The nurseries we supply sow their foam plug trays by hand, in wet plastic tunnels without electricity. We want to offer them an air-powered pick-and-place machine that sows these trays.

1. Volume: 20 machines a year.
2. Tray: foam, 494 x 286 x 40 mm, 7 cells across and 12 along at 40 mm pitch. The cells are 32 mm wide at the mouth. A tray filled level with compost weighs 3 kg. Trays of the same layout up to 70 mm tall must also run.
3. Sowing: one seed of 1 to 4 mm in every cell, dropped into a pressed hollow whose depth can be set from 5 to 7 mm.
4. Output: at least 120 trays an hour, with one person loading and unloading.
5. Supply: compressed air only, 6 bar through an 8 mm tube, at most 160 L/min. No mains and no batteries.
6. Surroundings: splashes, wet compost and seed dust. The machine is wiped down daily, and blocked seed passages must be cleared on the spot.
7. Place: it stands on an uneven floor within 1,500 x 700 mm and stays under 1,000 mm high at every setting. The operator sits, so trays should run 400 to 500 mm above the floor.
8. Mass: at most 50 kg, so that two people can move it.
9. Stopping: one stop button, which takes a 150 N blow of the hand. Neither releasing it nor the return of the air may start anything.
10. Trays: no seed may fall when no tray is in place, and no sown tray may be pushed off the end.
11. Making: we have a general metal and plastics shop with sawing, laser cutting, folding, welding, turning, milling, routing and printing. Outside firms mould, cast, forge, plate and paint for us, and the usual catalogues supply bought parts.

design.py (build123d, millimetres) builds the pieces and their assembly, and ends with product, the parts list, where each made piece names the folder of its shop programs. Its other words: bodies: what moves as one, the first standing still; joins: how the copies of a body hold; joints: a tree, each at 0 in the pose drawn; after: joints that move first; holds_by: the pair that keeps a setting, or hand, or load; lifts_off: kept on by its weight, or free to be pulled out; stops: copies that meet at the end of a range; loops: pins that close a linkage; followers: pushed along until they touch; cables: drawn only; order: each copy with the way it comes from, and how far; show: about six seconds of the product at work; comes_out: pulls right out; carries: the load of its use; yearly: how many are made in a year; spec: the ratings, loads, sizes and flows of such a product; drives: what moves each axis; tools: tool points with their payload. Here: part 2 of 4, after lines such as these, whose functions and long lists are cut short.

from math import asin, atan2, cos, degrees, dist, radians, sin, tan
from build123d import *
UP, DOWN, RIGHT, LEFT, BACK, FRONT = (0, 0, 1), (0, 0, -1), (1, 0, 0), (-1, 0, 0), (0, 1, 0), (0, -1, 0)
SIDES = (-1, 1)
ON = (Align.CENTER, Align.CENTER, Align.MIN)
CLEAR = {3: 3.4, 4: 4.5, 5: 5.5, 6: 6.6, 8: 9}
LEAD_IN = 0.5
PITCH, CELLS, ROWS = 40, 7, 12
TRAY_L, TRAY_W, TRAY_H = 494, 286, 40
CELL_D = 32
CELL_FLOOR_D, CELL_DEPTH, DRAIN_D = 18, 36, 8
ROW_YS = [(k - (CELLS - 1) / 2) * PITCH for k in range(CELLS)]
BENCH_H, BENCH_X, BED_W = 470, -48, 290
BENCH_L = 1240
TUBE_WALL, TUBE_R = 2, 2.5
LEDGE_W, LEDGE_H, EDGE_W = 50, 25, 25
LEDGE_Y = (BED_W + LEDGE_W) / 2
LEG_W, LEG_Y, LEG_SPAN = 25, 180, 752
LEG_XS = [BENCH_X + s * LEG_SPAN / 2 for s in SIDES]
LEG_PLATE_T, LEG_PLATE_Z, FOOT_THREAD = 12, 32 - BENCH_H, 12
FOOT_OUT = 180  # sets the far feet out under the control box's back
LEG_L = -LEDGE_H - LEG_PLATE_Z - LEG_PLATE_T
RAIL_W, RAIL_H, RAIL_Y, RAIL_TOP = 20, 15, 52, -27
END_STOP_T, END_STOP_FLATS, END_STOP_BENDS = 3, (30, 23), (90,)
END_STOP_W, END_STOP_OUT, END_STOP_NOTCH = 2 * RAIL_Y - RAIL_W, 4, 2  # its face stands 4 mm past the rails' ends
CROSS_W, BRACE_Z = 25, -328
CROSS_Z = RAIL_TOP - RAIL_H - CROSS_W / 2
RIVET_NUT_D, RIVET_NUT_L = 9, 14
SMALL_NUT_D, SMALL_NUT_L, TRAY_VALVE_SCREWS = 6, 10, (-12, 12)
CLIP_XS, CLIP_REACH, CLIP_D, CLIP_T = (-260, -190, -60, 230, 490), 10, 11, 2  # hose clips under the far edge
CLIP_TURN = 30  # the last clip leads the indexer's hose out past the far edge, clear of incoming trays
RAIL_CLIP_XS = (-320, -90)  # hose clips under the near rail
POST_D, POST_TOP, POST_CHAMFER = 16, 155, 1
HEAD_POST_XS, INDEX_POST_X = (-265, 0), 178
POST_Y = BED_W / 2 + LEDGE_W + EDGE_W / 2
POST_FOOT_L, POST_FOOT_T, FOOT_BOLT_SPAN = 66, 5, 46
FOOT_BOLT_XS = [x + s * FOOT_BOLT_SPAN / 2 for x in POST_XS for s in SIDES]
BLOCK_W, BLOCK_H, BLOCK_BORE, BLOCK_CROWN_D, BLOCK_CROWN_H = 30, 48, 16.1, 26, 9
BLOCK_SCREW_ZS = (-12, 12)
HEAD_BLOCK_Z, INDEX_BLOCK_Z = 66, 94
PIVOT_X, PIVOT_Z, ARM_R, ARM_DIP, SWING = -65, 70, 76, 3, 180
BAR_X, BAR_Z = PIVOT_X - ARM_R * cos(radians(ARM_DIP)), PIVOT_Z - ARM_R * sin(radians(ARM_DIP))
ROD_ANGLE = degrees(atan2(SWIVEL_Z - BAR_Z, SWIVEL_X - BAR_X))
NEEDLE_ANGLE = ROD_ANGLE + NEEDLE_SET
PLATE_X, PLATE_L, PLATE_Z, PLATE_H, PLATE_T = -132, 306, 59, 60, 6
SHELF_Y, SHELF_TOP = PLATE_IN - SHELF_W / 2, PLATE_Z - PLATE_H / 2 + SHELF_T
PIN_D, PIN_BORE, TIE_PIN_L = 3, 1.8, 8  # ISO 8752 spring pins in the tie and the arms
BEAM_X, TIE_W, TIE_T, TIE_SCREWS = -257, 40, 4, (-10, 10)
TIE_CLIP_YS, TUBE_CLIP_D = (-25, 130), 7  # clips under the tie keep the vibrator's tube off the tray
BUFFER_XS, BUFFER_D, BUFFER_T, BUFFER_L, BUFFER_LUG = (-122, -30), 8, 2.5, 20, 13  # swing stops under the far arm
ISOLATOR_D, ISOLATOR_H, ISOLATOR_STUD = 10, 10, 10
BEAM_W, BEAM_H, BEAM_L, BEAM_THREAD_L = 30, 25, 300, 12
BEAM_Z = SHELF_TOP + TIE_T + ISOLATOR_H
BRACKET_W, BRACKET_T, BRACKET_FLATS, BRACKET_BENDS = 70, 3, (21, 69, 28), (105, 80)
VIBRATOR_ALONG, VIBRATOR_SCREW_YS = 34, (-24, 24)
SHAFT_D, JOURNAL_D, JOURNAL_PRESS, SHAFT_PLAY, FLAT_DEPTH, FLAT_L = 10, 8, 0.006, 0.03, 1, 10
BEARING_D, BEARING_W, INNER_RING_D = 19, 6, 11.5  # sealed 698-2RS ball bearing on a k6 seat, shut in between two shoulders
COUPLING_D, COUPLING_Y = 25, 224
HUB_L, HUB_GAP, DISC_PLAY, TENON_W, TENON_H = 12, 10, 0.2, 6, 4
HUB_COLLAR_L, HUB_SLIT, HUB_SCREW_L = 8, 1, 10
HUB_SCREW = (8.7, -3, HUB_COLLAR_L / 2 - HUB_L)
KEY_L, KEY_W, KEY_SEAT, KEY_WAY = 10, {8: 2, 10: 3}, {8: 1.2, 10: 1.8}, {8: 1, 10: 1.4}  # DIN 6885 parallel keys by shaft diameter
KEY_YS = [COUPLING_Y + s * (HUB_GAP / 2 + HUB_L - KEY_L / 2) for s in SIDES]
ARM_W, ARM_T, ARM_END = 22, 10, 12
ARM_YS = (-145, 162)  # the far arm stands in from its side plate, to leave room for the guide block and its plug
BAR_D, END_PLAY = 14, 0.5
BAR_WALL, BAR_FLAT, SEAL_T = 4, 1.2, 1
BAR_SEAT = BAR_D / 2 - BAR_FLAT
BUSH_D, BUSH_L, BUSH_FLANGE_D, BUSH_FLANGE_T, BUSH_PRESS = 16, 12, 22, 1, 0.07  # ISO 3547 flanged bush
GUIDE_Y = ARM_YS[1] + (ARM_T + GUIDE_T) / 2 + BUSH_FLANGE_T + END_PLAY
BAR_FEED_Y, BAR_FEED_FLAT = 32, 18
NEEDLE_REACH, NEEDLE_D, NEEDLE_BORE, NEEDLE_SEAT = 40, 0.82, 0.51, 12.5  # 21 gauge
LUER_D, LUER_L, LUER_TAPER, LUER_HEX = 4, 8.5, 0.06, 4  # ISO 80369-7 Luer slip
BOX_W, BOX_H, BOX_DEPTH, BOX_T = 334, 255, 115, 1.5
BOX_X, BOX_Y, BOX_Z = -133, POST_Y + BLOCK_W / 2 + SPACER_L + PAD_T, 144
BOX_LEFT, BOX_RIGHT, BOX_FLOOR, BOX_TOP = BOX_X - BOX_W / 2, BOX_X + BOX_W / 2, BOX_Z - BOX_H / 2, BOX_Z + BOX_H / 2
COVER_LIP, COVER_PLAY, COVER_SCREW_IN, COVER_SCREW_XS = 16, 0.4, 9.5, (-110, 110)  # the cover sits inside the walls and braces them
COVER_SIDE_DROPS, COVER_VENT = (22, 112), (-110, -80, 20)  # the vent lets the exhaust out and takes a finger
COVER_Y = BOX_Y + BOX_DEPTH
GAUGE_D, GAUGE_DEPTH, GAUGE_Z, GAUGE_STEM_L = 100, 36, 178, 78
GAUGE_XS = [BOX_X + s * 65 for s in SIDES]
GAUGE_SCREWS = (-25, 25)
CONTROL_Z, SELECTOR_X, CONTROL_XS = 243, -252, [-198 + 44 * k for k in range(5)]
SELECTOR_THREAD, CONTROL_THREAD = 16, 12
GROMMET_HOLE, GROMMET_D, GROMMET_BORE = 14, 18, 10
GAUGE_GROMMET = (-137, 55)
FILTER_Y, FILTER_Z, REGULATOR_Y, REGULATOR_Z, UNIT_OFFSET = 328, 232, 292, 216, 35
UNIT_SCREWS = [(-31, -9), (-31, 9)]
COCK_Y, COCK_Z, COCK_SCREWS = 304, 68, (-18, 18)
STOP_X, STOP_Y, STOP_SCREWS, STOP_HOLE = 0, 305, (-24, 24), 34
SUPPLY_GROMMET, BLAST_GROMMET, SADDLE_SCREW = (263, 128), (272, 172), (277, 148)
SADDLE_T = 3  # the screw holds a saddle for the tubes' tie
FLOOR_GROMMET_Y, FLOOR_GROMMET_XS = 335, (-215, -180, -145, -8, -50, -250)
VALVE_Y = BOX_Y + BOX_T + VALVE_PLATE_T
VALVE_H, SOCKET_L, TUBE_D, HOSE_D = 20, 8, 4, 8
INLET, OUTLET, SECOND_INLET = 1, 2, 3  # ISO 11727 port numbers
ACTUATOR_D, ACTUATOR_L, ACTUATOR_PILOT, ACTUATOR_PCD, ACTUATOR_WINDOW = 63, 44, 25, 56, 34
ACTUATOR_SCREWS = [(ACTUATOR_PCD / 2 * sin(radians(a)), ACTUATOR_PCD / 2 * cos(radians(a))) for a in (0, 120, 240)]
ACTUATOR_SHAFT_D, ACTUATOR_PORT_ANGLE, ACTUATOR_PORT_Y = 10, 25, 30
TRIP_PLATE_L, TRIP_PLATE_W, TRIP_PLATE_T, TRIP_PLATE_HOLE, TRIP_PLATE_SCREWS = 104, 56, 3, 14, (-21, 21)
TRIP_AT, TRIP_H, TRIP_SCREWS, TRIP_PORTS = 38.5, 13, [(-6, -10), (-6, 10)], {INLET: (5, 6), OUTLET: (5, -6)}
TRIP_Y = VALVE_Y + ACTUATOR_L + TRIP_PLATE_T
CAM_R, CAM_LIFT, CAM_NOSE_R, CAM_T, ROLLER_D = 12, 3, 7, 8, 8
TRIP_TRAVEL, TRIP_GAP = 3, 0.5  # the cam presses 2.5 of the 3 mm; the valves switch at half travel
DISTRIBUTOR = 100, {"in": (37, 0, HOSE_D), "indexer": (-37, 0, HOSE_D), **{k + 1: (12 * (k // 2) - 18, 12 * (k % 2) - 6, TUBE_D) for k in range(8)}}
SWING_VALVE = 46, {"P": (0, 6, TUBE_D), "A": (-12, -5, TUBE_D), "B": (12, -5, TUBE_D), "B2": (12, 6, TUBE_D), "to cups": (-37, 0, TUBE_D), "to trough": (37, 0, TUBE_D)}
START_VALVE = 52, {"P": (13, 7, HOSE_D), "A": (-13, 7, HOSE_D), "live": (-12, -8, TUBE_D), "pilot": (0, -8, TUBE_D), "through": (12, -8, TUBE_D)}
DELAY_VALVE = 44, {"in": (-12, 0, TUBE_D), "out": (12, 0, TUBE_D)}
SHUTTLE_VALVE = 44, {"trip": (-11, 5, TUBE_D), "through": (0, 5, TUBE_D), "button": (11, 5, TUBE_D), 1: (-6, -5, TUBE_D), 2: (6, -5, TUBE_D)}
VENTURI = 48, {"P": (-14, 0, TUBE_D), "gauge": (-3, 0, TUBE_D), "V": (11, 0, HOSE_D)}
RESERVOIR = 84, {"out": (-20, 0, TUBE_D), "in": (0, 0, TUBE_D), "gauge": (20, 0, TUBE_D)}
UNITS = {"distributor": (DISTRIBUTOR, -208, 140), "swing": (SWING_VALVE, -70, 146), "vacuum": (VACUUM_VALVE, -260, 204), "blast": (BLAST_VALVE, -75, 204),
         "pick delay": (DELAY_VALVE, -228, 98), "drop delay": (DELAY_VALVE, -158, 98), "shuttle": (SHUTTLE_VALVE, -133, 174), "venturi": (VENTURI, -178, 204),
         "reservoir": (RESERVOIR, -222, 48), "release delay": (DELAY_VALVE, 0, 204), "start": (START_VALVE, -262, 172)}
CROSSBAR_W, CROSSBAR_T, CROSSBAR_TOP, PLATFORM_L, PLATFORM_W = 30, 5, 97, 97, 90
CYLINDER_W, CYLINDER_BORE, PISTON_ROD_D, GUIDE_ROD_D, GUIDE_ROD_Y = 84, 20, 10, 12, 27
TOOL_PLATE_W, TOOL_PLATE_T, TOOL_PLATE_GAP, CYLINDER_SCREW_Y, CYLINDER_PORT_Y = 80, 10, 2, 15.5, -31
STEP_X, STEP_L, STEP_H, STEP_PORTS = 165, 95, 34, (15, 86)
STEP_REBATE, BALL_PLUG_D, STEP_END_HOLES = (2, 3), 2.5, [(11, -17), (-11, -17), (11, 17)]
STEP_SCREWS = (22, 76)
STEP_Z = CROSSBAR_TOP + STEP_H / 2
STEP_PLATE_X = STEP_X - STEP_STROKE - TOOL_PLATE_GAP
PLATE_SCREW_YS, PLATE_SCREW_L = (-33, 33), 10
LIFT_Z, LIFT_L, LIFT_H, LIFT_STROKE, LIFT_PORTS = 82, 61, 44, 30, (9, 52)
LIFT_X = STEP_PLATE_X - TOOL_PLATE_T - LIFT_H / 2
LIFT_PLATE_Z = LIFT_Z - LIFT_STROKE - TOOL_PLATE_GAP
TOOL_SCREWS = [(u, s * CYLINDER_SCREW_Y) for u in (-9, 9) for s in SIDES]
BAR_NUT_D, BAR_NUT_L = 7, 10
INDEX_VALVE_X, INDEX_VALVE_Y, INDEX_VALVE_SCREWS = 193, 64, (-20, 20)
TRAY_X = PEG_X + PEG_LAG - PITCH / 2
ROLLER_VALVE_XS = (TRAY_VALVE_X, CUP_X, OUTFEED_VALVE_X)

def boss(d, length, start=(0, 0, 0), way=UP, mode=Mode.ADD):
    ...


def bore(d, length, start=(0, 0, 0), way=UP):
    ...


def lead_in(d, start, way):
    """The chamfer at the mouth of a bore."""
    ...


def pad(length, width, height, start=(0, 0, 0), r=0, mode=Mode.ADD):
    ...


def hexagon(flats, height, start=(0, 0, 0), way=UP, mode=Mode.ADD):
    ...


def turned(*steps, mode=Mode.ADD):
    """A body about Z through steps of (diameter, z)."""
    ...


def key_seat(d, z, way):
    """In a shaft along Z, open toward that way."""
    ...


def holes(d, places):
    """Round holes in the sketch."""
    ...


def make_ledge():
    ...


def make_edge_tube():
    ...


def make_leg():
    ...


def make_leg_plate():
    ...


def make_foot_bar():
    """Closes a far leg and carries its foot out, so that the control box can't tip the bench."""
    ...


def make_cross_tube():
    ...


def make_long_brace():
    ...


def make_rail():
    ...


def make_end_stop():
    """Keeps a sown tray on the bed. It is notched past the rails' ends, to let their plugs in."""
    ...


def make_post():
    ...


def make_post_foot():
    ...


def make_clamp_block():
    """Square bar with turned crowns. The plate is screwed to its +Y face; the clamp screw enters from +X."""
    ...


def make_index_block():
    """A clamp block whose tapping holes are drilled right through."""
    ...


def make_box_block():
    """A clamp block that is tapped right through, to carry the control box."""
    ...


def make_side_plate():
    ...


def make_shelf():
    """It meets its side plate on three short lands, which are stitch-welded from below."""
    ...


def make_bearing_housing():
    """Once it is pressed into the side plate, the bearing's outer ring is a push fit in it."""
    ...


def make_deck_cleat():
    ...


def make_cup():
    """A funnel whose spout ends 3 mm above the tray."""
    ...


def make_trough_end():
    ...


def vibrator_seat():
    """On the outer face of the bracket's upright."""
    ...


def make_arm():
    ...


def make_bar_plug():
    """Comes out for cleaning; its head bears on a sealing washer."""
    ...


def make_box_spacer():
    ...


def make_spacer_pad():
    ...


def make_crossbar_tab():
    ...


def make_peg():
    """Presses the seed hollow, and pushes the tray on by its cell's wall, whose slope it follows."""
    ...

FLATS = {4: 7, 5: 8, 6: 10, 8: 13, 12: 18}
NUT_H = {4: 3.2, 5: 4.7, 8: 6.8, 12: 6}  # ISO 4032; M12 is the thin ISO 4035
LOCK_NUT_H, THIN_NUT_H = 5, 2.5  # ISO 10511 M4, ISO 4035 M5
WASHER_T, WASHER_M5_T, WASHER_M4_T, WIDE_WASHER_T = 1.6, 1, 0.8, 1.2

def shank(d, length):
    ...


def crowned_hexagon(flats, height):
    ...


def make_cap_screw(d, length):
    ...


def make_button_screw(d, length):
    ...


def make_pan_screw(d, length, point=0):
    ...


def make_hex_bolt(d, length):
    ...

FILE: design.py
def make_stud(d, length):
    with BuildPart() as stud:
        shank(d, length)
    return stud.part


def make_nut(d, flats=None, height=None):
    with BuildPart() as nut:
        crowned_hexagon(flats or FLATS[d], height or NUT_H[d])
        Hole(d / 2)
    return nut.part


def make_lock_nut():
    with BuildPart() as nut:
        crowned_hexagon(FLATS[4], NUT_H[4])
        turned((6.6, NUT_H[4]), (6.6, LOCK_NUT_H - LEAD_IN), (5.6, LOCK_NUT_H))
        Hole(2)
    return nut.part


def make_ring(inside, outside, height):
    """A washer, a bearing's ring or a length of hose."""
    with BuildPart() as ring:
        boss(outside, height)
        Hole(inside / 2)
    return ring.part


def make_arm_bush():
    with BuildPart() as bush:
        turned((BUSH_D + BUSH_PRESS, BUSH_FLANGE_T - BUSH_L), (BUSH_D + BUSH_PRESS, 0), (BUSH_FLANGE_D, 0), (BUSH_FLANGE_D, BUSH_FLANGE_T))
        Hole((BAR_D + 0.08) / 2)
    return bush.part


def make_key(d):
    with BuildPart() as key:
        with BuildSketch():
            SlotOverall(KEY_L, KEY_W[d])
        extrude(amount=KEY_W[d])
    return key.part


def make_coupling_hub(hole):
    """Lies behind z = 0, with its tenon along X, its keyway on -X and its clamp on +X."""
    x, y, z = HUB_SCREW
    with BuildPart() as hub:
        pad(COUPLING_D, TENON_W, TENON_H)
        boss(COUPLING_D, TENON_H, mode=Mode.INTERSECT)
        chamfer(hub.edges().filter_by(Axis.X).group_by(Axis.Z)[-1], LEAD_IN)
        boss(COUPLING_D, HUB_L, way=DOWN)
        chamfer(hub.edges().sort_by(Axis.Z)[0], LEAD_IN)
        Hole(hole / 2)
        lead_in(hole, (0, 0, -HUB_L), UP)
        pad(2 * KEY_WAY[hole], KEY_W[hole], HUB_L + TENON_H, (-hole / 2, 0, -HUB_L), mode=Mode.SUBTRACT)
        pad(COUPLING_D, HUB_SLIT, HUB_COLLAR_L, (COUPLING_D / 2, 0, -HUB_L), mode=Mode.SUBTRACT)
        pad(COUPLING_D, 2 * COUPLING_D, HUB_SLIT, (COUPLING_D / 2, 0, HUB_COLLAR_L - HUB_L), mode=Mode.SUBTRACT)
        bore(3, COUPLING_D, (x, 0, z), BACK)
        bore(CLEAR[3], COUPLING_D, (x, 0, z), FRONT)
        bore(6, COUPLING_D, (x, y, z), FRONT)
    return hub.part


def make_coupling_disc():
    with BuildPart() as disc:
        Cylinder(COUPLING_D / 2, HUB_GAP - DISC_PLAY)
        pad(2 * COUPLING_D, TENON_W, TENON_H + DISC_PLAY, (0, 0, -HUB_GAP / 2), mode=Mode.SUBTRACT)
        pad(TENON_W, 2 * COUPLING_D, -TENON_H - DISC_PLAY, (0, 0, HUB_GAP / 2), mode=Mode.SUBTRACT)
    return disc.part


def make_tube_plug(width, height):
    with BuildPart() as plug:
        pad(width, height, 3, r=TUBE_R)
        chamfer(plug.edges().group_by(Axis.Z)[-1], 1)
        pad(width - 2 * TUBE_WALL, height - 2 * TUBE_WALL, -10, r=TUBE_R - TUBE_WALL)
        pad(width - 4 * TUBE_WALL, height - 4 * TUBE_WALL, -10, mode=Mode.SUBTRACT)
    return plug.part


def make_foot_pad():
    with BuildPart() as foot:
        turned((52, 0), (52, 11), (24, 16))
        fillet(foot.edges().filter_by(GeomType.CIRCLE).sort_by(Axis.Z)[1], 4)
    return foot.part


def make_foot_stem():
    with BuildPart() as stem:
        hexagon(17, 6, (0, 0, 16))
        turned((FOOT_THREAD, 22), (FOOT_THREAD, 71), (FOOT_THREAD - 2, 72))
    return stem.part


def make_isolator():
    with BuildPart() as isolator:
        boss(ISOLATOR_D, ISOLATOR_H)
        boss(4, ISOLATOR_H + 2 * ISOLATOR_STUD, (0, 0, -ISOLATOR_STUD))
    return isolator.part


def make_buffer():
    with BuildPart() as buffer:
        boss(BUFFER_D, BUFFER_T, way=DOWN)
    return buffer.part


def make_hose_clip(hose=HOSE_D, height=CLIP_D):
    """The size for an 8 mm hose also takes two 4 mm tubes."""
    eye = (CLIP_REACH, -5, height / 2)
    with BuildPart() as clip:
        pad(CLIP_REACH + 6, 10, CLIP_T, (CLIP_REACH / 2 - 2, 0, 0))
        boss(height - 0.4, 10, eye, BACK)
        bore(hose + 0.3, 10, eye, BACK)
        Hole(CLEAR[4] / 2)
    return clip.part


def make_grommet():
    with BuildPart() as grommet:
        turned((GROMMET_D - 2, -BOX_T - 1.5), (GROMMET_D, -BOX_T), (GROMMET_HOLE, -BOX_T), (GROMMET_HOLE, 0), (GROMMET_D, 0), (GROMMET_D - 2, 1.5))
        Hole(GROMMET_BORE / 2)
    return grommet.part


def make_tie_saddle():
    with BuildPart() as saddle:
        pad(24, 10, SADDLE_T, (6, 0, 0), r=2)
        pad(5, 10, SADDLE_T / 2, (11, 0, 0), mode=Mode.SUBTRACT)
        Hole(CLEAR[4] / 2)
    return saddle.part


def make_tray():
    with BuildPart() as tray:
        pad(TRAY_L, TRAY_W, TRAY_H, r=8)
        fillet(tray.edges().group_by(Axis.Z)[-1], 3)
        with Locations((0, 0, TRAY_H - CELL_DEPTH)), GridLocations(PITCH, PITCH, ROWS, CELLS):
            Cone(CELL_FLOOR_D / 2, CELL_D / 2, CELL_DEPTH, align=ON, mode=Mode.SUBTRACT)
        with GridLocations(PITCH, PITCH, ROWS, CELLS):
            Cylinder(DRAIN_D / 2, TRAY_H, align=ON, mode=Mode.SUBTRACT)
        with Locations(*[(0, y, TRAY_H) for y in ROW_YS]):  # watering channels from cell to cell
            Box((ROWS - 1) * PITCH, 7, 6, mode=Mode.SUBTRACT)
    return tray.part


# ---------------------------------------------------------------- bought air equipment

def socket(tube, start, way=UP, length=SOCKET_L):
    """A push-in connection, with the tube's mouth at its end."""
    boss(tube + 5, length, start, way)
    bore(tube + 0.2, length - 2, Vector(start) + Vector(way) * length, -Vector(way))


NIPPLE_L = 5


def make_luer_adapter():
    with BuildPart() as adapter:
        hexagon(8, LUER_HEX)
        turned((LUER_D + LUER_TAPER * LUER_L, LUER_HEX), (LUER_D, LUER_HEX + LUER_L))
        shank(5, NIPPLE_L)
        Hole(1)
    return adapter.part


def make_needle():
    length, seated = NEEDLE_REACH - NEEDLE_SEAT, BAR_SEAT + SEAL_T + LUER_HEX + LUER_L - NEEDLE_SEAT
    with BuildPart() as needle:
        turned((7, 0), (7, 1), (5.8, 1), (5.2, 10), (2.4, 13), (NEEDLE_D, 13), (NEEDLE_D, length))
        turned((LUER_D + LUER_TAPER * seated, 0), (LUER_D - LUER_TAPER * 2, seated + 2), (NEEDLE_BORE, 12), (NEEDLE_BORE, length), mode=Mode.SUBTRACT)
    return needle.part


FITTING_L, COLLAR_T = 15, 3


def make_hose_fitting():
    with BuildPart() as fitting:
        hexagon(14, 9)
        boss(13, FITTING_L)
        shank(6, NIPPLE_L)
        Hole(1.75)
        bore(HOSE_D + 0.2, 11, (0, 0, FITTING_L), DOWN)
    return fitting.part


AIRWAY_X, PORT_PLUG_D, END_COVER_D, END_COVER_T, END_RECESS = 8.5, 8, 28, 3, 3
ROD_PLAY, GUIDE_BUSH_D, GUIDE_BUSH_L = 0.06, 15, 16
SEAL_CORD, GROOVE_W, PISTON_GROOVE_D, PISTON_SEAL_AT, ROD_GROOVE_D, ROD_SEAL_AT = 3, 3.6, 15, 5, 15, 1.2


def guided_body(length, height, ports):
    """A compact guided cylinder's body behind z = 0, with its ports on +X."""
    pad(height, CYLINDER_W, -length, r=1.5)
    bore(CYLINDER_BORE, ports[1] - ports[0] + 6, (0, 0, 3 - ports[0]), DOWN)
    bore(PISTON_ROD_D + ROD_PLAY, ports[0], way=DOWN)
    bore(ROD_GROOVE_D, GROOVE_W, (0, 0, -ROD_SEAL_AT), DOWN)
    bore(END_COVER_D, END_RECESS + END_COVER_T, (0, 0, -length))
    bore(END_COVER_D + 1.4, 1.2, (0, 0, END_RECESS - length), DOWN)
    for s in SIDES:
        bore(GUIDE_ROD_D + ROD_PLAY, length, (0, s * GUIDE_ROD_Y, 0), DOWN)
        bore(GUIDE_BUSH_D, GUIDE_BUSH_L, (0, s * GUIDE_ROD_Y, 0), DOWN)
        bore(GUIDE_ROD_D + 6, 5, (0, s * GUIDE_ROD_Y, -length))
        for side in SIDES:
            pad(5, 4, -length, (side * height / 2, s * 7, 0), mode=Mode.SUBTRACT)  # switch grooves
            bore(4.2, 4, (side * (height / 2 - 6), s * (CYLINDER_W / 2 - 5), -length))  # spare end fixings
        pad(3, 2, -length, (height / 2, s * 23, 0), mode=Mode.SUBTRACT)
    for z in ports:
        bore(5, 5, (height / 2, CYLINDER_PORT_Y, -z), LEFT)
        bore(2, height / 2 - 8, (height / 2, CYLINDER_PORT_Y, -z), LEFT)
        bore(2.5, 2 - CYLINDER_PORT_Y, (AIRWAY_X, 0, -z), FRONT)


def make_step_body():
    with BuildPart() as body:
        guided_body(STEP_L, STEP_H, STEP_PORTS)
        for z in STEP_PORTS:  # plugged side ports
            bore(PORT_PLUG_D, 5, (AIRWAY_X, -CYLINDER_W / 2, -z), BACK)
            bore(BALL_PLUG_D, 1.5, (STEP_H / 2, 5 - CYLINDER_W / 2, -z), LEFT)
        for x, y in STEP_END_HOLES:
            bore(4.2, 4, (x, y, -STEP_L))
        for s in SIDES:
            pad(*(2 * size for size in STEP_REBATE), -STEP_L, (STEP_H / 2, s * CYLINDER_W / 2, 0), mode=Mode.SUBTRACT)
            pad(1, 1, -STEP_L, (-8, s * CYLINDER_W / 2, 0), mode=Mode.SUBTRACT)
            for z in STEP_SCREWS:
                bore(5, 10, (-STEP_H / 2, s * CYLINDER_SCREW_Y, -z), RIGHT)
                bore(8, 4, (STEP_H / 2, s * CYLINDER_SCREW_Y, -z), LEFT)
    return body.part


def make_end_cover():
    with BuildPart() as cover:
        boss(END_COVER_D, END_COVER_T)
    return cover.part


def make_o_ring(inside):
    with BuildPart() as ring:
        Torus((inside + SEAL_CORD) / 2, SEAL_CORD / 2, align=ON)
    return ring.part


def make_circlip():
    """DIN 472, for a bore of 28."""
    with BuildPart() as clip:
        with BuildSketch():
            Circle(END_COVER_D / 2 + 0.7)
            holes(END_COVER_D - 4.4, [(0, 0)])
            Rectangle(END_COVER_D, 6, align=(Align.MIN, Align.CENTER), mode=Mode.SUBTRACT)
        extrude(amount=-1.2)
    return clip.part


def make_port_plug():
    with BuildPart() as plug:
        boss(PORT_PLUG_D, 4, way=DOWN)
        hexagon(4, 2, way=DOWN, mode=Mode.SUBTRACT)
    return plug.part


LIFT_COUNTERBORE = 7


def make_lift_body():
    with BuildPart() as body:
        guided_body(LIFT_L, LIFT_H, LIFT_PORTS)
        for s in SIDES:
            pad(24, 2, -LIFT_L, (0, s * CYLINDER_W / 2, 0), mode=Mode.SUBTRACT)
        for z, y in TOOL_SCREWS:
            bore(CLEAR[5], LIFT_H, (LIFT_H / 2, y, LIFT_Z - STEP_Z + z), LEFT)
            bore(9.5, LIFT_COUNTERBORE, (LIFT_H / 2, y, LIFT_Z - STEP_Z + z), LEFT)
    return body.part


def make_cylinder_rods(length, stroke, ports):
    """Piston with bumpers, piston rod and guide rods, run out, on the yoke that is let into the tool plate."""
    out, front, back = stroke + TOOL_PLATE_GAP, 3 - ports[0], stroke - ports[1] - 3
    with BuildPart() as rods:
        piston, groove = CYLINDER_BORE - ROD_PLAY, -ports[0] - PISTON_SEAL_AT
        turned((14, back), (14, back + 5), (piston, back + 5), (piston, groove - GROOVE_W), (PISTON_GROOVE_D, groove - GROOVE_W), (PISTON_GROOVE_D, groove), (piston, groove),
               (piston, front - 5), (14, front - 5), (14, front), (PISTON_ROD_D, front), (PISTON_ROD_D, out))
        pad(GUIDE_ROD_D + 0.4, 2 * GUIDE_ROD_Y + GUIDE_ROD_D + 2, 1, (0, 0, out), r=5)
        for s in SIDES:
            boss(GUIDE_ROD_D, length - 4, (0, s * GUIDE_ROD_Y, out), DOWN)
            pad(PISTON_ROD_D, 2 * FLAT_DEPTH, -TOOL_PLATE_GAP - 1, (0, s * PISTON_ROD_D / 2, out), mode=Mode.SUBTRACT)  # spanner flats
    return rods.part


def edge_screws():
    """Two screws blank off the spare fixings in the step plate's top edge."""
    return [Plane((STEP_H / 2 - TOOL_PLATE_GAP, y, TOOL_PLATE_T / 2), z_dir=RIGHT) for y in PLATE_SCREW_YS]


def make_tool_plate(height, r, screws=()):
    with BuildPart() as plate:
        pad(height - 2 * TOOL_PLATE_GAP, TOOL_PLATE_W, TOOL_PLATE_T, r=r)
        for seat in screws:
            bore(5, PLATE_SCREW_L + 1, seat.origin, LEFT)
        pad(GUIDE_ROD_D + 0.4, 2 * GUIDE_ROD_Y + GUIDE_ROD_D + 2, 1, r=5, mode=Mode.SUBTRACT)
        with Locations(*TOOL_SCREWS):
            Hole(2.5)
    return plate.part


THROTTLE_MOUTH = (17, 0, 8)


def make_throttle_stem():
    with BuildPart() as stem:
        hexagon(8, 2)
        turned((6, 2), (6, 14), (9, 14), (9, 16), (3, 16), (3, 20), (6, 20), (6, 24))
        hexagon(7, 2, (0, 0, 16))
        shank(5, 4)
        bore(2, 12, (0, 0, -4))
        bore(1.8, 4, (0, 0, THROTTLE_MOUTH[2] - 1), RIGHT)
    return stem.part


def make_throttle_elbow():
    with BuildPart() as elbow:
        boss(11, 12, (0, 0, 2))
        socket(TUBE_D, (0, 0, THROTTLE_MOUTH[2]), RIGHT, THROTTLE_MOUTH[0])
        Hole(3)
    return elbow.part


def actuator_ports():
    return [Rot(0, 0, s * ACTUATOR_PORT_ANGLE) * Plane((0, 1 - ACTUATOR_D / 2, ACTUATOR_PORT_Y), UP, FRONT).location for s in SIDES]


VANE_ROOM_D, VANE_HUB_D, VANE_T, VANE_Z, VANE_L = 48, 16, 6, 9, 26


def make_actuator_case():
    """The vane sweeps the chamber's +Y half from stop to stop."""
    with BuildPart() as case:
        boss(ACTUATOR_D, ACTUATOR_L)
        chamfer(case.edges().filter_by(GeomType.CIRCLE), LEAD_IN)
        boss(ACTUATOR_PILOT, 5, way=DOWN)
        with BuildSketch(Plane.XY.offset(VANE_Z)):
            Circle(VANE_ROOM_D / 2)
            with Locations(Rot(0, 0, -ARM_DIP) * Pos(0, -VANE_T / 2)):
                Rectangle(VANE_ROOM_D, VANE_ROOM_D, align=(Align.CENTER, Align.MAX), mode=Mode.SUBTRACT)
            Circle(VANE_HUB_D / 2 + 0.05)
        extrude(amount=VANE_L, mode=Mode.SUBTRACT)
        Hole(ACTUATOR_SHAFT_D / 2 + 0.01)
        for x, z in ACTUATOR_SCREWS:
            bore(5, 11, (x, -z, 0))
        for y in TRIP_PLATE_SCREWS:
            bore(4, 8.5, (0, y, ACTUATOR_L), DOWN)
        with Locations(*actuator_ports()):
            Cylinder(6, 2, align=ON, mode=Mode.SUBTRACT)
            Cylinder(2.5, 10, mode=Mode.SUBTRACT)
        for place in actuator_ports():
            bore(2.5, VANE_ROOM_D / 2, (place * Pos(0, 0, -4)).position, BACK)
    return case.part


def make_actuator_vane():
    front, rear = COUPLING_Y + HUB_GAP / 2 - VALVE_Y, ACTUATOR_L + TRIP_PLATE_T + TRIP_H
    with BuildPart() as vane:
        boss(ACTUATOR_SHAFT_D - SHAFT_PLAY, rear - front, (0, 0, front))
        chamfer(vane.edges().filter_by(GeomType.CIRCLE), LEAD_IN)
        with BuildSketch(Plane.XY.offset(VANE_Z + 0.05)):
            Rectangle(VANE_ROOM_D, VANE_T, align=(Align.MIN, Align.CENTER))
            Circle(VANE_ROOM_D / 2 - 0.05, mode=Mode.INTERSECT)
            Circle(VANE_HUB_D / 2)
        extrude(amount=VANE_L - 0.1)
        key_seat(ACTUATOR_SHAFT_D, KEY_YS[1] - VALVE_Y, FRONT)
        with Locations((0, -ACTUATOR_SHAFT_D / 2, rear - TRIP_H / 2)):
            Box(ACTUATOR_SHAFT_D, 2 * FLAT_DEPTH, FLAT_L, mode=Mode.SUBTRACT)
    return vane.part


def make_trip_valve():
    with BuildPart() as valve:
        pad(24, 28, TRIP_H, r=2)
        bore(5.06, 6, (-12, 0, TRIP_H / 2), RIGHT)
        bore(7.1, 4 + TRIP_TRAVEL, (-6, 0, TRIP_H / 2), RIGHT)
        with Locations(*TRIP_SCREWS):
            Hole(CLEAR[3] / 2)
        for x, y in TRIP_PORTS.values():
            socket(TUBE_D, (x, y, TRIP_H))
    return valve.part


def make_trip_plunger():
    """Sprung out, in its valve's coordinates."""
    roller = CAM_R + TRIP_GAP + ROLLER_D / 2 - TRIP_AT
    with BuildPart() as plunger:
        boss(ROLLER_D, 6, (roller, 0, TRIP_H / 2 - 3))
        boss(5, -6 - roller, (roller, 0, TRIP_H / 2), RIGHT)
        boss(7, 4, (-6, 0, TRIP_H / 2), RIGHT)
    return plunger.part


def valve_body(kind, width, ends=5):
    """A block on the valve plate with its two screw holes and its sockets."""
    span, ports = kind
    pad(span + 2 * ends, width, VALVE_H, r=2)
    for s in SIDES:
        bore(CLEAR[4], VALVE_H, (s * span / 2, 0, 0))
    for x, y, tube in ports.values():
        socket(tube, (x, y, VALVE_H))


def make_distributor():
    with BuildPart() as block:
        valve_body(DISTRIBUTOR, 26)
        bore(14, 84, (-42, 0, VALVE_H / 2), RIGHT)
        for x, y, tube in DISTRIBUTOR[1].values():
            bore(tube - 1.5, VALVE_H, (x, y, VALVE_H / 2))
        boss(TUBE_D + 2, SOCKET_L + 5, (*DISTRIBUTOR[1][7][:2], VALVE_H))  # blanking plug
    return block.part


def make_swing_valve():
    with BuildPart() as valve:
        pad(88, 18, VALVE_H, r=4)  # pilot caps
        valve_body(SWING_VALVE, 26)
        for s in SIDES:  # exhaust silencers
            boss(9, 9, (s * 12, -13, VALVE_H / 2), FRONT)
    return valve.part


def make_pilot_valve(kind):
    with BuildPart() as valve:
        valve_body(kind, 18)
        boss(14, 6, (kind[0] / 2 + 5, 0, VALVE_H / 2), RIGHT)  # spring cap
    return valve.part


def make_start_valve():
    with BuildPart() as valve:
        valve_body(START_VALVE, 30)
        boss(6, 5, (0, 7, VALVE_H))  # sets how fast the drives fill
    return valve.part


def make_delay_valve():
    with BuildPart() as valve:
        valve_body(DELAY_VALVE, 24)
        turned((6, VALVE_H), (6, VALVE_H + 4), (12, VALVE_H + 4), (11, VALVE_H + 11))  # setting knob
    return valve.part


def make_shuttle_valve():
    with BuildPart() as valve:
        valve_body(SHUTTLE_VALVE, 22)
    return valve.part


def make_venturi():
    with BuildPart() as venturi:
        valve_body(VENTURI, 18)
        boss(15, 34, (VENTURI[0] / 2 + 5, 0, VALVE_H / 2), RIGHT)  # silencer
    return venturi.part


def make_reservoir():
    with BuildPart() as tank:
        pad(72, 40, VALVE_H, r=10)
        valve_body(RESERVOIR, 14)
        pad(66, 34, VALVE_H - 6, (0, 0, 3), r=7, mode=Mode.SUBTRACT)
        for x, y, tube in RESERVOIR[1].values():
            bore(tube - 1.5, VALVE_H, (x, y, VALVE_H / 2))
    return tank.part


PANEL_VALVE_L, PANEL_PORTS = 26, {INLET: (-8, 0), OUTLET: (8, 0), SECOND_INLET: (0, -8)}


def panel_body(thread, size, tube, ports):
    """A valve behind the panel, whose outer face is z = 0, and its threaded neck."""
    pad(size, size, -PANEL_VALVE_L, (0, 0, -BOX_T), r=4)
    boss(thread, BOX_T + 7, (0, 0, -BOX_T))
    for number in ports:
        socket(tube, (*PANEL_PORTS[number], -BOX_T - PANEL_VALVE_L), DOWN)


def make_main_valve():
    with BuildPart() as valve:
        panel_body(SELECTOR_THREAD, 32, HOSE_D, (INLET, OUTLET))
    return valve.part


def make_main_lever():
    with BuildPart() as lever:
        boss(30, 16)
        fillet(lever.edges().sort_by(Axis.Z)[-1], 11)
        boss(6, 40, (0, 0, 8), Vector(-0.3, -0.15, 1).normalized())
        bore(SELECTOR_THREAD, 3)
    return lever.part


def make_panel_regulator():
    with BuildPart() as regulator:
        panel_body(CONTROL_THREAD, 28, TUBE_D, (INLET, OUTLET))
        turned((5, 7), (5, 13), (9, 13), (9, 21), (8, 22))
    return regulator.part


def make_toggle_valve():
    with BuildPart() as valve:
        panel_body(CONTROL_THREAD, 28, TUBE_D, PANEL_PORTS)
        boss(4.5, 22, (0, 1, 5), Vector(0, -0.2, 1).normalized())
    return valve.part


def make_toggle_plate():
    with BuildPart() as plate:
        pad(17, 30, 0.5, r=1)
        Hole(CONTROL_THREAD / 2 + 0.1)
    return plate.part


def make_button_valve():
    with BuildPart() as valve:
        panel_body(CONTROL_THREAD, 28, TUBE_D, (INLET, OUTLET))
        turned((9, 7), (9, 16), (7, 17))
    return valve.part


def make_button_bezel():
    with BuildPart() as bezel:
        turned((18, 0), (18, 4), (15, 8))
        Hole(CONTROL_THREAD / 2)
    return bezel.part


DIAL_D, DIAL_Z, STEM_Z = 92, 29, 17


def make_gauge_case():
    with BuildPart() as case:
        turned((GAUGE_D - 3, 0), (GAUGE_D - 3, GAUGE_DEPTH - 11), (GAUGE_D, GAUGE_DEPTH - 11), (GAUGE_D, GAUGE_DEPTH))
        fillet(case.edges().sort_by(Axis.Z)[-1], 3)
        bore(DIAL_D, GAUGE_DEPTH, (0, 0, DIAL_Z))
        boss(2, 3.5, (0, 0, DIAL_Z))
        for x in GAUGE_SCREWS:
            bore(4, 7, (x, 0, 0))
        for s in SIDES:  # bezel screws
            boss(4, 2, (s * (GAUGE_D / 2 - 1), 0, GAUGE_DEPTH - 8), (s, 0, 0))
        pad(17, 10, 17, (0, -GAUGE_D / 2, STEM_Z - 9), mode=Mode.SUBTRACT)
    return case.part


def make_gauge_dial():
    with BuildPart() as dial:
        with BuildSketch():
            Circle(DIAL_D / 2)
            holes(3, [(0, 0)])
            with PolarLocations(39, 31, -45, 279):
                Rectangle(4, 0.5, mode=Mode.SUBTRACT)
            with PolarLocations(37.5, 7, -45, 315):
                Rectangle(7, 1, mode=Mode.SUBTRACT)
        extrude(amount=0.5)
        for s in SIDES:  # dial screws
            boss(3.5, 1.5, (s * 7, -10, 0))
    return dial.part


def make_gauge_pointer():
    with BuildPart() as pointer:
        boss(7, 3)
        with BuildSketch(Plane.XY.offset(2)):
            Polygon((-17, -4), (-9, -1.5), (36, -0.4), (36, 0.4), (-9, 1.5), (-17, 4), align=None)
        extrude(amount=0.6)
        Hole(1)
    return pointer.part


def make_gauge_glass():
    with BuildPart() as glass:
        boss(DIAL_D, 1.5)
    return glass.part


def make_gauge_stem():
    """G1/4 stem with its push-in adapter, along Z from the gauge's centre."""
    with BuildPart() as stem:
        pad(17, 17, 12, (0, 0, GAUGE_D / 2 - 5))
        hexagon(15, 8, (0, 0, GAUGE_D / 2 + 7))
        boss(11, GAUGE_STEM_L - GAUGE_D / 2, (0, 0, GAUGE_D / 2))
        bore(TUBE_D + 0.2, 8, (0, 0, GAUGE_STEM_L), DOWN)
    return stem.part


UNIT_W, UNIT_H, BOWL_THREAD, BOWL_RING_H, GUARD_D, BOWL_D = 48, 36, 42, 12, 54, 46
PIPE_D, PIPE_PITCH, PIPE_L, PIPE_PORT_L = 13.157, 1.337, 8, 11  # ISO 228 G1/4


def unit_head(hand):
    """A filter's head with its wall bracket on -X; the air runs along Y."""
    pad(UNIT_W, UNIT_W, UNIT_H, (0, 0, -UNIT_H / 2), r=5)
    pad(UNIT_OFFSET, 30, 20, (-UNIT_OFFSET / 2, 0, -10))
    pad(2, 56, 46, (1 - UNIT_OFFSET, -10 * hand, -27))
    boss(BOWL_THREAD, 6, (0, 0, -UNIT_H / 2), DOWN)
    for y, z in UNIT_SCREWS:
        bore(CLEAR[4], 2, (-UNIT_OFFSET, hand * y, z), RIGHT)
    socket(HOSE_D, (0, hand * UNIT_W / 2, 0), (0, hand, 0))
    bore(PIPE_D, PIPE_PORT_L, (0, -hand * UNIT_W / 2, 0), (0, hand, 0))
    for s in SIDES:
        bore(6, 22, (0, s * (UNIT_W / 2 + 4), 0), (0, -s, 0))
        bore(5, UNIT_H, (0, s * 10, 0), DOWN)


def make_filter_head():
    with BuildPart() as head:
        unit_head(1)
    return head.part


def make_regulator_head():
    with BuildPart() as head:
        unit_head(-1)
        turned((30, UNIT_H / 2), (30, 26), (38, 26), (36, 54), (30, 58))
        boss(27, 8, (UNIT_W / 2, 0, 0), RIGHT)  # built-in supply gauge
        bore(23, 1, (UNIT_W / 2 + 8, 0, 0), LEFT)
    return head.part


def make_bowl_ring():
    with BuildPart() as ring:
        boss(60, BOWL_RING_H, way=DOWN)
        chamfer(ring.edges().filter_by(GeomType.CIRCLE), 2)
        with Locations(Rot(0, 0, -65) * Pos(30, 0, -BOWL_RING_H / 2) * Rot(90, 0, 0)):  # the band's lug and its screw
            Box(6, 7, 6)
            Cylinder(2.5, 12)
        Hole(BOWL_THREAD / 2)
        bore(GUARD_D, 5, (0, 0, -BOWL_RING_H))
    return ring.part


def make_bowl_guard():
    with BuildPart() as guard:
        boss(GUARD_D, 73, (0, 0, 5), DOWN)
        fillet(guard.edges().sort_by(Axis.Z)[0], 8)
        bore(BOWL_D, 65, (0, 0, 5), DOWN)
        bore(4, 28, (0, 0, -9), RIGHT)
        with Locations((0, 0, -18), (0, 0, -45)), PolarLocations(BOWL_D / 2, 4, -45):
            Box(12, 7, 20, mode=Mode.SUBTRACT)
    return guard.part


def make_bowl():
    with BuildPart() as bowl:
        boss(BOWL_D, 65, (0, 0, 5), DOWN)
        bore(BOWL_D - 5, 62, (0, 0, 5), DOWN)
    return bowl.part


def make_bowl_latch():
    with BuildPart() as latch:
        pad(6, 10, -18, (28, 0, 0), r=1)
        bore(GUARD_D, 18, way=DOWN)
        boss(4, 3, (25.1, 0, -9), RIGHT)
    return latch.part


BRANCH_OUT, BRANCH_ARM = 22, 17


def make_hose_branch(ways):
    """A push-in tee or elbow, standing out along -Y."""
    with BuildPart() as branch:
        hexagon(15, 6, way=FRONT)
        boss(11, BRANCH_OUT, way=FRONT)
        boss(HOSE_D + 6, 16, (0, -BRANCH_OUT, -8))
        for way in ways:
            socket(HOSE_D, Vector(0, -BRANCH_OUT) + Vector(way) * 3, way, BRANCH_ARM - 3)
        bore(7, 11, (0, -BRANCH_OUT, -5.5))
        boss(PIPE_D, PIPE_L, way=BACK)
        bore(5, BRANCH_OUT + PIPE_L, (0, PIPE_L, 0), FRONT)
    return branch.part


COCK_H, COCK_SQUARE, COCK_PORTS = 16, 5, (-8, 8)


def make_cock():
    """Behind the wall, whose outer face is z = 0."""
    with BuildPart() as cock:
        pad(46, 18, -COCK_H, (0, 0, -BOX_T), r=3)
        turned((10, -BOX_T), (10, 5))
        pad(COCK_SQUARE, COCK_SQUARE, 11)
        for x in COCK_SCREWS:
            bore(4, 11, (x, 0, -BOX_T), DOWN)
        for x in COCK_PORTS:
            socket(TUBE_D, (x, 0, -BOX_T - COCK_H), DOWN)
    return cock.part


def make_cock_lever():
    with BuildPart() as lever:
        pad(11, 34, 4, (0, -11, 5), r=5)
        pad(COCK_SQUARE - 0.05, COCK_SQUARE - 0.05, 11, mode=Mode.SUBTRACT)
    return lever.part


STOP_W, STOP_L, STOP_BASE_H, STOP_LID_H, STOP_PORTS = 64, 72, 14, 36, (-8, 8)


def make_stop_base():
    with BuildPart() as base:
        pad(STOP_W, STOP_L, STOP_BASE_H, r=4)
        for y in STOP_SCREWS:
            bore(4, 11, (0, y, 0))
        for y in STOP_PORTS:
            socket(HOSE_D, (0, y, 0), DOWN)
    return base.part


def make_stop_lid():
    with BuildPart() as lid:
        pad(STOP_W - 4, STOP_L - 4, STOP_LID_H, r=4)
        fillet(lid.edges().group_by(Axis.Z)[-1], 3)
    return lid.part


def make_stop_button():
    with BuildPart() as button:
        turned((28, 0), (28, 6), (20, 6), (20, 14), (40, 14), (40, 26))
        fillet(button.edges().sort_by(Axis.Z)[-1], 7)
    return button.part


VIBRATOR_MOUTH = (-19, -34, 9)


def make_vibrator():
    with BuildPart() as vibrator:
        boss(44, 16)
        chamfer(vibrator.edges().sort_by(Axis.Z)[-1], 2)
        pad(16, 62, 10, r=4)
        for y in VIBRATOR_SCREW_YS:
            bore(4, 10, (0, y, 0))
        pad(12, 22, 14, (VIBRATOR_MOUTH[0], -11, 0), r=1)
        socket(TUBE_D, (VIBRATOR_MOUTH[0], -22, VIBRATOR_MOUTH[2]), FRONT, 12)
    return vibrator.part


TRAY_VALVE_MOUTHS = {INLET: (24, -20, -4), OUTLET: (24, -20, -15)}


def make_tray_valve():
    """Hangs under a rail; the tray holds its roller down."""
    with BuildPart() as valve:
        pad(36, 26, -4, (0, -5, 0), r=2)
        pad(32, 16, 26, (0, -20, -22), r=2)
        boss(5, 6, (0, -20, 4))
        boss(10, 6, (0, -23, RAIL_H - 5), BACK)
        for x in TRAY_VALVE_SCREWS:
            bore(CLEAR[4], 4, (x, 0, 0), DOWN)
        for x, y, z in TRAY_VALVE_MOUTHS.values():
            socket(TUBE_D, (x - SOCKET_L, y, z), RIGHT)
    return valve.part


INDEX_INLET = Vector(cos(radians(30)), 0, sin(radians(30)))
# Both step outlets stand on top, so that their tubes keep out of the slide's way
INDEX_MOUTHS = {"lift down": ((-35, -2, 14), LEFT), "lift up": ((-35, 8, 14), LEFT), "step out": ((15, -12, 27), UP), "step back": ((3, -12, 27), UP),
                "pilot": ((-22, 25, 6), BACK), "supply": (Vector(-24, -6, 25) + INDEX_INLET * 18, INDEX_INLET)}


def make_index_valves():
    """Two piloted 5/2 valves on one sub-base; the step valve follows the lift valve through a restrictor."""
    with BuildPart() as block:
        pad(54, 34, 19, r=2)
        pad(54, 1, -8, (0, -3.5, 19), mode=Mode.SUBTRACT)
        for x in INDEX_VALVE_SCREWS:
            bore(4, 9, (x, 0, 0))
        boss(14, 12, (-20, -6, 19))
        boss(9, 3, (16, 6, 19))  # sets the pressure that lowers the pegs
        for name, (mouth, way) in INDEX_MOUTHS.items():
            tube, length = (HOSE_D, 14) if name == "supply" else (TUBE_D, SOCKET_L)
            socket(tube, Vector(mouth) - Vector(way) * length, way, length)
    return block.part


# ---------------------------------------------------------------- places

def at(x, y, z, way=UP, along=None):
    """The place of a piece's origin above the bench top, with the ways of its Z and X."""
    return Plane((x, y, BENCH_H + z), along or (BACK if abs(way[0]) > 0.7 else RIGHT), way).location


def facing(start, way):
    return Plane(start, z_dir=way).location


def slant(angle):
    return cos(radians(angle)), 0, sin(radians(angle))


FLIP = Rot(180, 0, 0)
CLAMP_SCREW_L, ARM_SCREW_L, GUIDE_SCREW_L, SET_SCREW_L, PEG_STUD_L = 20, 10, 6, 8, 18
CORNERS = [(x, s * LEG_Y) for x in LEG_XS for s in SIDES]
FEET = [(x, y) for x in LEG_XS for y in (-LEG_Y, LEG_Y + FOOT_OUT)]
FOOT_BOLTS = [(x, s * POST_Y) for x in FOOT_BOLT_XS for s in SIDES]
# Each post: x, side, height of its block, and the way its clamp screw points. The last two carry the box.
POSTS = [(HEAD_POST_XS[0], -1, HEAD_BLOCK_Z, -1), (HEAD_POST_XS[1], -1, HEAD_BLOCK_Z, 1), (INDEX_POST_X, -1, INDEX_BLOCK_Z, -1), (INDEX_POST_X, 1, INDEX_BLOCK_Z, -1),
         (HEAD_POST_XS[0], 1, HEAD_BLOCK_Z, -1), (HEAD_POST_XS[1], 1, HEAD_BLOCK_Z, 1)]
BLOCKS = [at(x, s * POST_Y, z, (0, 0, -s * hand), (hand, 0, 0)) for x, s, z, hand in POSTS]
PIVOT = at(PIVOT_X, 0, PIVOT_Z, BACK, slant(ARM_DIP))
HUBS = [PIVOT * Plane((0, 0, COUPLING_Y + s * HUB_GAP / 2), along, (0, 0, -s)).location for s, along in zip(SIDES, (RIGHT, BACK))]
KEYS = [hub * Plane((KEY_SEAT[d] - d / 2, 0, KEY_L / 2 - HUB_L), UP, LEFT).location for hub, d in zip(HUBS, (JOURNAL_D, ACTUATOR_SHAFT_D))]
BAR = at(BAR_X, 0, BAR_Z, slant(NEEDLE_ANGLE), slant(NEEDLE_ANGLE - 90))
BAR_FEED = BAR * Pos(0, BAR_FEED_Y, BAR_SEAT + SEAL_T)
GUIDE = at(BAR_X, GUIDE_Y, BAR_Z, BACK, slant(ROD_ANGLE))
ROD = at(BAR_X, GUIDE_Y, BAR_Z, slant(ROD_ANGLE))

BRACKET = at(BEAM_X - BEAM_W / 2, 0, BEAM_Z + BEAM_H)
VIBRATOR = BRACKET * vibrator_seat() * Pos(0, 0, BRACKET_T)
ACTUATOR = at(PIVOT_X, VALVE_Y, PIVOT_Z, BACK)
CAM = at(PIVOT_X, TRIP_Y + TRIP_H / 2, PIVOT_Z, BACK, slant(ARM_DIP))
TRIPS = [at(PIVOT_X + s * TRIP_AT, TRIP_Y, PIVOT_Z, BACK, (s, 0, 0)) for s in SIDES]
UNIT = {name: at(x, VALVE_Y, z, BACK) for name, (kind, x, z) in UNITS.items()}
SELECTOR, *CONTROLS = [at(x, BOX_Y, CONTROL_Z, FRONT) for x in (SELECTOR_X, *CONTROL_XS)]
GAUGES = [at(x, BOX_Y, GAUGE_Z, FRONT) for x in GAUGE_XS]
STEMS = [at(x, BOX_Y - STEM_Z + 0.5, GAUGE_Z, DOWN) for x in GAUGE_XS]
FILTER = at(BOX_RIGHT + UNIT_OFFSET, FILTER_Y, FILTER_Z)
REGULATOR = at(BOX_LEFT - UNIT_OFFSET, REGULATOR_Y, REGULATOR_Z)
FILTER_BOWL, REGULATOR_BOWL = [place * Pos(0, 0, -UNIT_H / 2 - BOWL_RING_H) * Rot(0, 0, latch) for place, latch in ((FILTER, 5), (REGULATOR, -70))]
TEE, ELBOW = [place * Pos(0, -UNIT_W / 2, 0) for place in (FILTER, REGULATOR)]
BRANCH_MOUTHS = [place * facing((0, -BRANCH_OUT, way[2] * BRANCH_ARM), way) for place, way in ((TEE, UP), (TEE, DOWN), (ELBOW, DOWN))]
WALL_SCREWS = [*(at(BOX_RIGHT, FILTER_Y + y, FILTER_Z + z, RIGHT) for y, z in UNIT_SCREWS), *(at(BOX_LEFT, REGULATOR_Y + y, REGULATOR_Z + z, LEFT) for y, z in UNIT_SCREWS)]
COCK, SADDLE = at(BOX_RIGHT, COCK_Y, COCK_Z, RIGHT), at(BOX_RIGHT - BOX_T, *SADDLE_SCREW, LEFT)
STOP = at(STOP_X, STOP_Y, BOX_TOP)
GROMMETS = [at(GAUGE_GROMMET[0], BOX_Y, GAUGE_GROMMET[1], FRONT), at(BOX_LEFT, *SUPPLY_GROMMET, LEFT), at(BOX_RIGHT, *BLAST_GROMMET, RIGHT),
            *(at(x, FLOOR_GROMMET_Y, BOX_FLOOR, DOWN) for x in FLOOR_GROMMET_XS)]
STEP, STEP_PLATE = at(STEP_X, 0, STEP_Z, LEFT, UP), at(STEP_PLATE_X, 0, STEP_Z, LEFT, UP)
LIFT, LIFT_PLATE = at(LIFT_X, 0, LIFT_Z, DOWN, LEFT), at(LIFT_X, 0, LIFT_PLATE_Z, DOWN, LEFT)
THROTTLES = [*(ACTUATOR * port for port in actuator_ports()), *(STEP * Pos(STEP_H / 2, CYLINDER_PORT_Y, -z) * Plane.YZ.location for z in STEP_PORTS),
             *(LIFT * Pos(LIFT_H / 2, CYLINDER_PORT_Y, -z) * Plane.YZ.location for z in LIFT_PORTS)]
INDEX_VALVES = at(INDEX_VALVE_X, INDEX_VALVE_Y, CROSSBAR_TOP)
ROLLER_VALVES = [at(x, s * RAIL_Y, RAIL_TOP - RAIL_H, UP, way) for x, s, way in zip(ROLLER_VALVE_XS, (-1, 1, -1), (LEFT, LEFT, RIGHT))]
TRAY_VALVE, ROW_VALVE, OUTFEED_VALVE = ROLLER_VALVES
LAST_CLIP = at(CLIP_XS[-1], POST_Y, -LEDGE_H, DOWN, FRONT) * Rot(0, 0, -CLIP_TURN)
CLIPS = [*(at(x, POST_Y, -LEDGE_H, DOWN, FRONT if k > 1 else RIGHT) for k, x in enumerate(CLIP_XS[:-1])), LAST_CLIP,
         *(at(x, -RAIL_Y, RAIL_TOP - RAIL_H, DOWN, BACK) for x in RAIL_CLIP_XS)]
TIE_CLIPS = [at(BEAM_X + CLIP_REACH, y, SHELF_TOP, DOWN, LEFT) for y in TIE_CLIP_YS]
BUFFERS = [at(x, ARM_YS[1], PIVOT_Z + (x - BUFFER_D / 2 - PIVOT_X) * tan(radians(ARM_DIP)) - ARM_W / 2 / cos(radians(ARM_DIP))) for x in BUFFER_XS]
COVER_SEATS = [*(at(BOX_X + x, COVER_Y - COVER_SCREW_IN, BOX_Z + s * BOX_H / 2, (0, 0, s)) for s in SIDES for x in COVER_SCREW_XS),
               *(at(BOX_X + s * BOX_W / 2, COVER_Y - COVER_SCREW_IN, BOX_Z - drop, (s, 0, 0)) for s in SIDES for drop in COVER_SIDE_DROPS)]

if __name__ == "__main__":
    ledge, edge_tube, leg, leg_plate, cross_tube, long_brace, rail = make_ledge(), make_edge_tube(), make_leg(), make_leg_plate(), make_cross_tube(), make_long_brace(), make_rail()
    ledge_plug, edge_plug, rail_plug = make_tube_plug(LEDGE_W, LEDGE_H), make_tube_plug(EDGE_W, LEDGE_H), make_tube_plug(RAIL_W, RAIL_H)
    foot_bar, foot_pad, foot_stem, thin_nut, rivet_nut = make_foot_bar(), make_foot_pad(), make_foot_stem(), make_nut(12), make_ring(6, RIVET_NUT_D, RIVET_NUT_L)
    post, post_foot, clamp_block, index_block, box_block = make_post(), make_post_foot(), make_clamp_block(), make_index_block(), make_box_block()
    side_plate, shelf, housing, cleat, cup, trough_end = make_side_plate(), make_shelf(), make_bearing_housing(), make_deck_cleat(), make_cup(), make_trough_end()
    inner_ring, outer_ring = make_ring(JOURNAL_D, INNER_RING_D, BEARING_W), make_ring(INNER_RING_D + 0.5, BEARING_D, BEARING_W)
    arm, bush, bar_plug, luer_adapter, needle, isolator = make_arm(), make_arm_bush(), make_bar_plug(), make_luer_adapter(), make_needle(), make_isolator()
    spacer, spacer_pad, grommet, collar = make_box_spacer(), make_spacer_pad(), make_grommet(), make_ring(HOSE_D + 0.2, 15, COLLAR_T)
    throttle_stem, throttle_elbow, trip_valve, trip_plunger = make_throttle_stem(), make_throttle_elbow(), make_trip_valve(), make_trip_plunger()
    delay_valve, panel_regulator, button_valve, bezel = make_delay_valve(), make_panel_regulator(), make_button_valve(), make_button_bezel()
    gauge_case, dial, pointer, glass, gauge_stem = make_gauge_case(), make_gauge_dial(), make_gauge_pointer(), make_gauge_glass(), make_gauge_stem()
    bowl_ring, bowl_guard, bowl, bowl_latch = make_bowl_ring(), make_bowl_guard(), make_bowl(), make_bowl_latch()
    plug_seal, adapter_seal = make_ring(10.1, 13.8, SEAL_T), make_ring(5.1, 8, SEAL_T)
    tab, peg, port_plug, bar_nut = make_crossbar_tab(), make_peg(), make_port_plug(), make_ring(5, BAR_NUT_D, BAR_NUT_L)
    piston_seal, rod_seal = make_o_ring(PISTON_GROOVE_D), make_o_ring(ROD_GROOVE_D - 2 * SEAL_CORD)
    guide_bush, end_cover, circlip = make_ring(GUIDE_ROD_D + ROD_PLAY, GUIDE_BUSH_D, GUIDE_BUSH_L), make_end_cover(), make_circlip()
    hex_m6, washer, wide_washer, nut_m4 = make_hex_bolt(6, CLAMP_SCREW_L), make_ring(6.4, 12, WASHER_T), make_ring(5.3, 15, WIDE_WASHER_T), make_nut(4)
    button_m6, button_m5, button_m5x16, pan_m4, tapping = make_button_screw(6, 12), make_button_screw(5, 10), make_button_screw(5, 16), make_pan_screw(4, 10), make_pan_screw(3.5, 9.5, 2.8)
    cap = {size: make_cap_screw(*size) for size in ((3, 6), (3, HUB_SCREW_L), (3, 16), (4, GUIDE_SCREW_L), (4, 12), (4, 25), (4, 35), (5, ARM_SCREW_L), (5, 12), (5, 16), (5, 45), (6, 40))}
    stud_m5, stop_bolt, tray_valve = make_stud(5, PEG_STUD_L), make_hex_bolt(5, BUFFER_L), make_tray_valve()
    arm_pin, tie_pin = make_ring(PIN_BORE, PIN_D, ARM_W), make_ring(PIN_BORE, PIN_D, TIE_PIN_L)
    small_nut, lock_nut, thin_m5 = make_ring(4, SMALL_NUT_D, SMALL_NUT_L), make_lock_nut(), make_nut(5, height=THIN_NUT_H)
    washer_m4, washer_m5, hose_clip, buffer = make_ring(4.3, 9, WASHER_M4_T), make_ring(5.3, 10, WASHER_M5_T), make_hose_clip(), make_buffer()
    button_m5x12, pan_m4x40, tube_clip = make_button_screw(5, 12), make_pan_screw(4, 40), make_hose_clip(TUBE_D, TUBE_CLIP_D)

    assembly = Compound(children=[
        *[at(BENCH_X, s * LEDGE_Y, -LEDGE_H / 2) * ledge for s in SIDES],  # Ledge
        *[at(BENCH_X, s * POST_Y, -LEDGE_H / 2) * edge_tube for s in SIDES],  # Edge tube
        *[at(x, y, -LEDGE_H - LEG_L / 2, RIGHT, UP) * leg for x, y in CORNERS],  # Leg
        *[at(x, y, LEG_PLATE_Z) * leg_plate for x, y in CORNERS[::2]],  # Leg plate
        *[at(x, y, LEG_PLATE_Z) * foot_bar for x, y in CORNERS[1::2]],  # Foot bar
        *[at(x, 0, z, UP, BACK) * cross_tube for x in LEG_XS for z in (CROSS_Z, BRACE_Z)],  # Cross tube
        *[at(BENCH_X, s * LEG_Y, BRACE_Z) * long_brace for s in SIDES],  # Long brace
        *[at(BENCH_X, s * RAIL_Y, RAIL_TOP - RAIL_H / 2) * rail for s in SIDES],  # Rail
        at(BENCH_X - BENCH_L / 2 - END_STOP_OUT + END_STOP_FLATS[0] + END_STOP_T, 0, RAIL_TOP - (RAIL_H + END_STOP_T) / 2, UP, LEFT) * make_end_stop(),  # End stop-1
        *[at(BENCH_X + e * BENCH_L / 2, s * LEDGE_Y, -LEDGE_H / 2, (e, 0, 0)) * ledge_plug for e in SIDES for s in SIDES],  # Ledge plug
        *[at(BENCH_X + e * BENCH_L / 2, s * POST_Y, -LEDGE_H / 2, (e, 0, 0)) * edge_plug for e in SIDES for s in SIDES],  # Edge plug
        *[at(BENCH_X + e * BENCH_L / 2, s * RAIL_Y, RAIL_TOP - RAIL_H / 2, (e, 0, 0)) * rail_plug for e in SIDES for s in SIDES],  # Rail plug
        *[at(x, y, -BENCH_H) * foot_pad for x, y in FEET],  # Foot pad
        *[at(x, y, -BENCH_H) * foot_stem for x, y in FEET],  # Foot stem
        *[at(x, y, LEG_PLATE_Z, DOWN) * thin_nut for x, y in FEET],  # Foot nut
        *[place * Pos(x, 0, 0) * small_nut for place in ROLLER_VALVES for x in TRAY_VALVE_SCREWS],  # Rail nut
        *[place * FLIP * small_nut for place in CLIPS],  # Clip nut
        *[place * hose_clip for place in CLIPS],  # Hose clip
        *[place * Pos(0, 0, CLIP_T) * pan_m4 for place in CLIPS],  # Clip screw
        *[place * tray_valve for place in (TRAY_VALVE, ROW_VALVE)],  # Tray valve
        OUTFEED_VALVE * tray_valve,  # Outfeed valve-1
        *[place * Pos(x, 0, -4) * FLIP * pan_m4 for place in ROLLER_VALVES for x in TRAY_VALVE_SCREWS],  # Tray valve screw
        *[at(x, y, 0, DOWN) * rivet_nut for x, y in FOOT_BOLTS],  # Rivet nut
        *[at(x, s * POST_Y, 0) * post_foot for x, s, z, hand in POSTS],  # Post foot
        *[at(x, s * POST_Y, POST_FOOT_T) * post for x, s, z, hand in POSTS],  # Post
        *[at(x, y, POST_FOOT_T) * washer for x, y in FOOT_BOLTS],  # Foot washer
        *[at(x, y, POST_FOOT_T + WASHER_T) * hex_m6 for x, y in FOOT_BOLTS],  # Foot bolt
        at(TRAY_X, 0, RAIL_TOP) * make_tray(),  # Plug tray-1

        *[place * clamp_block for place in BLOCKS[:2]],  # Clamp block
        *[place * index_block for place in BLOCKS[2:4]],  # Index block
        *[place * box_block for place in BLOCKS[4:]],  # Box block
        *[place * facing((POST_D / 2 + CLAMP_SCREW_L, 0, 0), RIGHT) * hex_m6 for place in BLOCKS],  # Clamp screw
        *[place * facing((0, BLOCK_W / 2 + PLATE_T, z), BACK) * button_m6 for place in BLOCKS for z in BLOCK_SCREW_ZS],  # Block screw
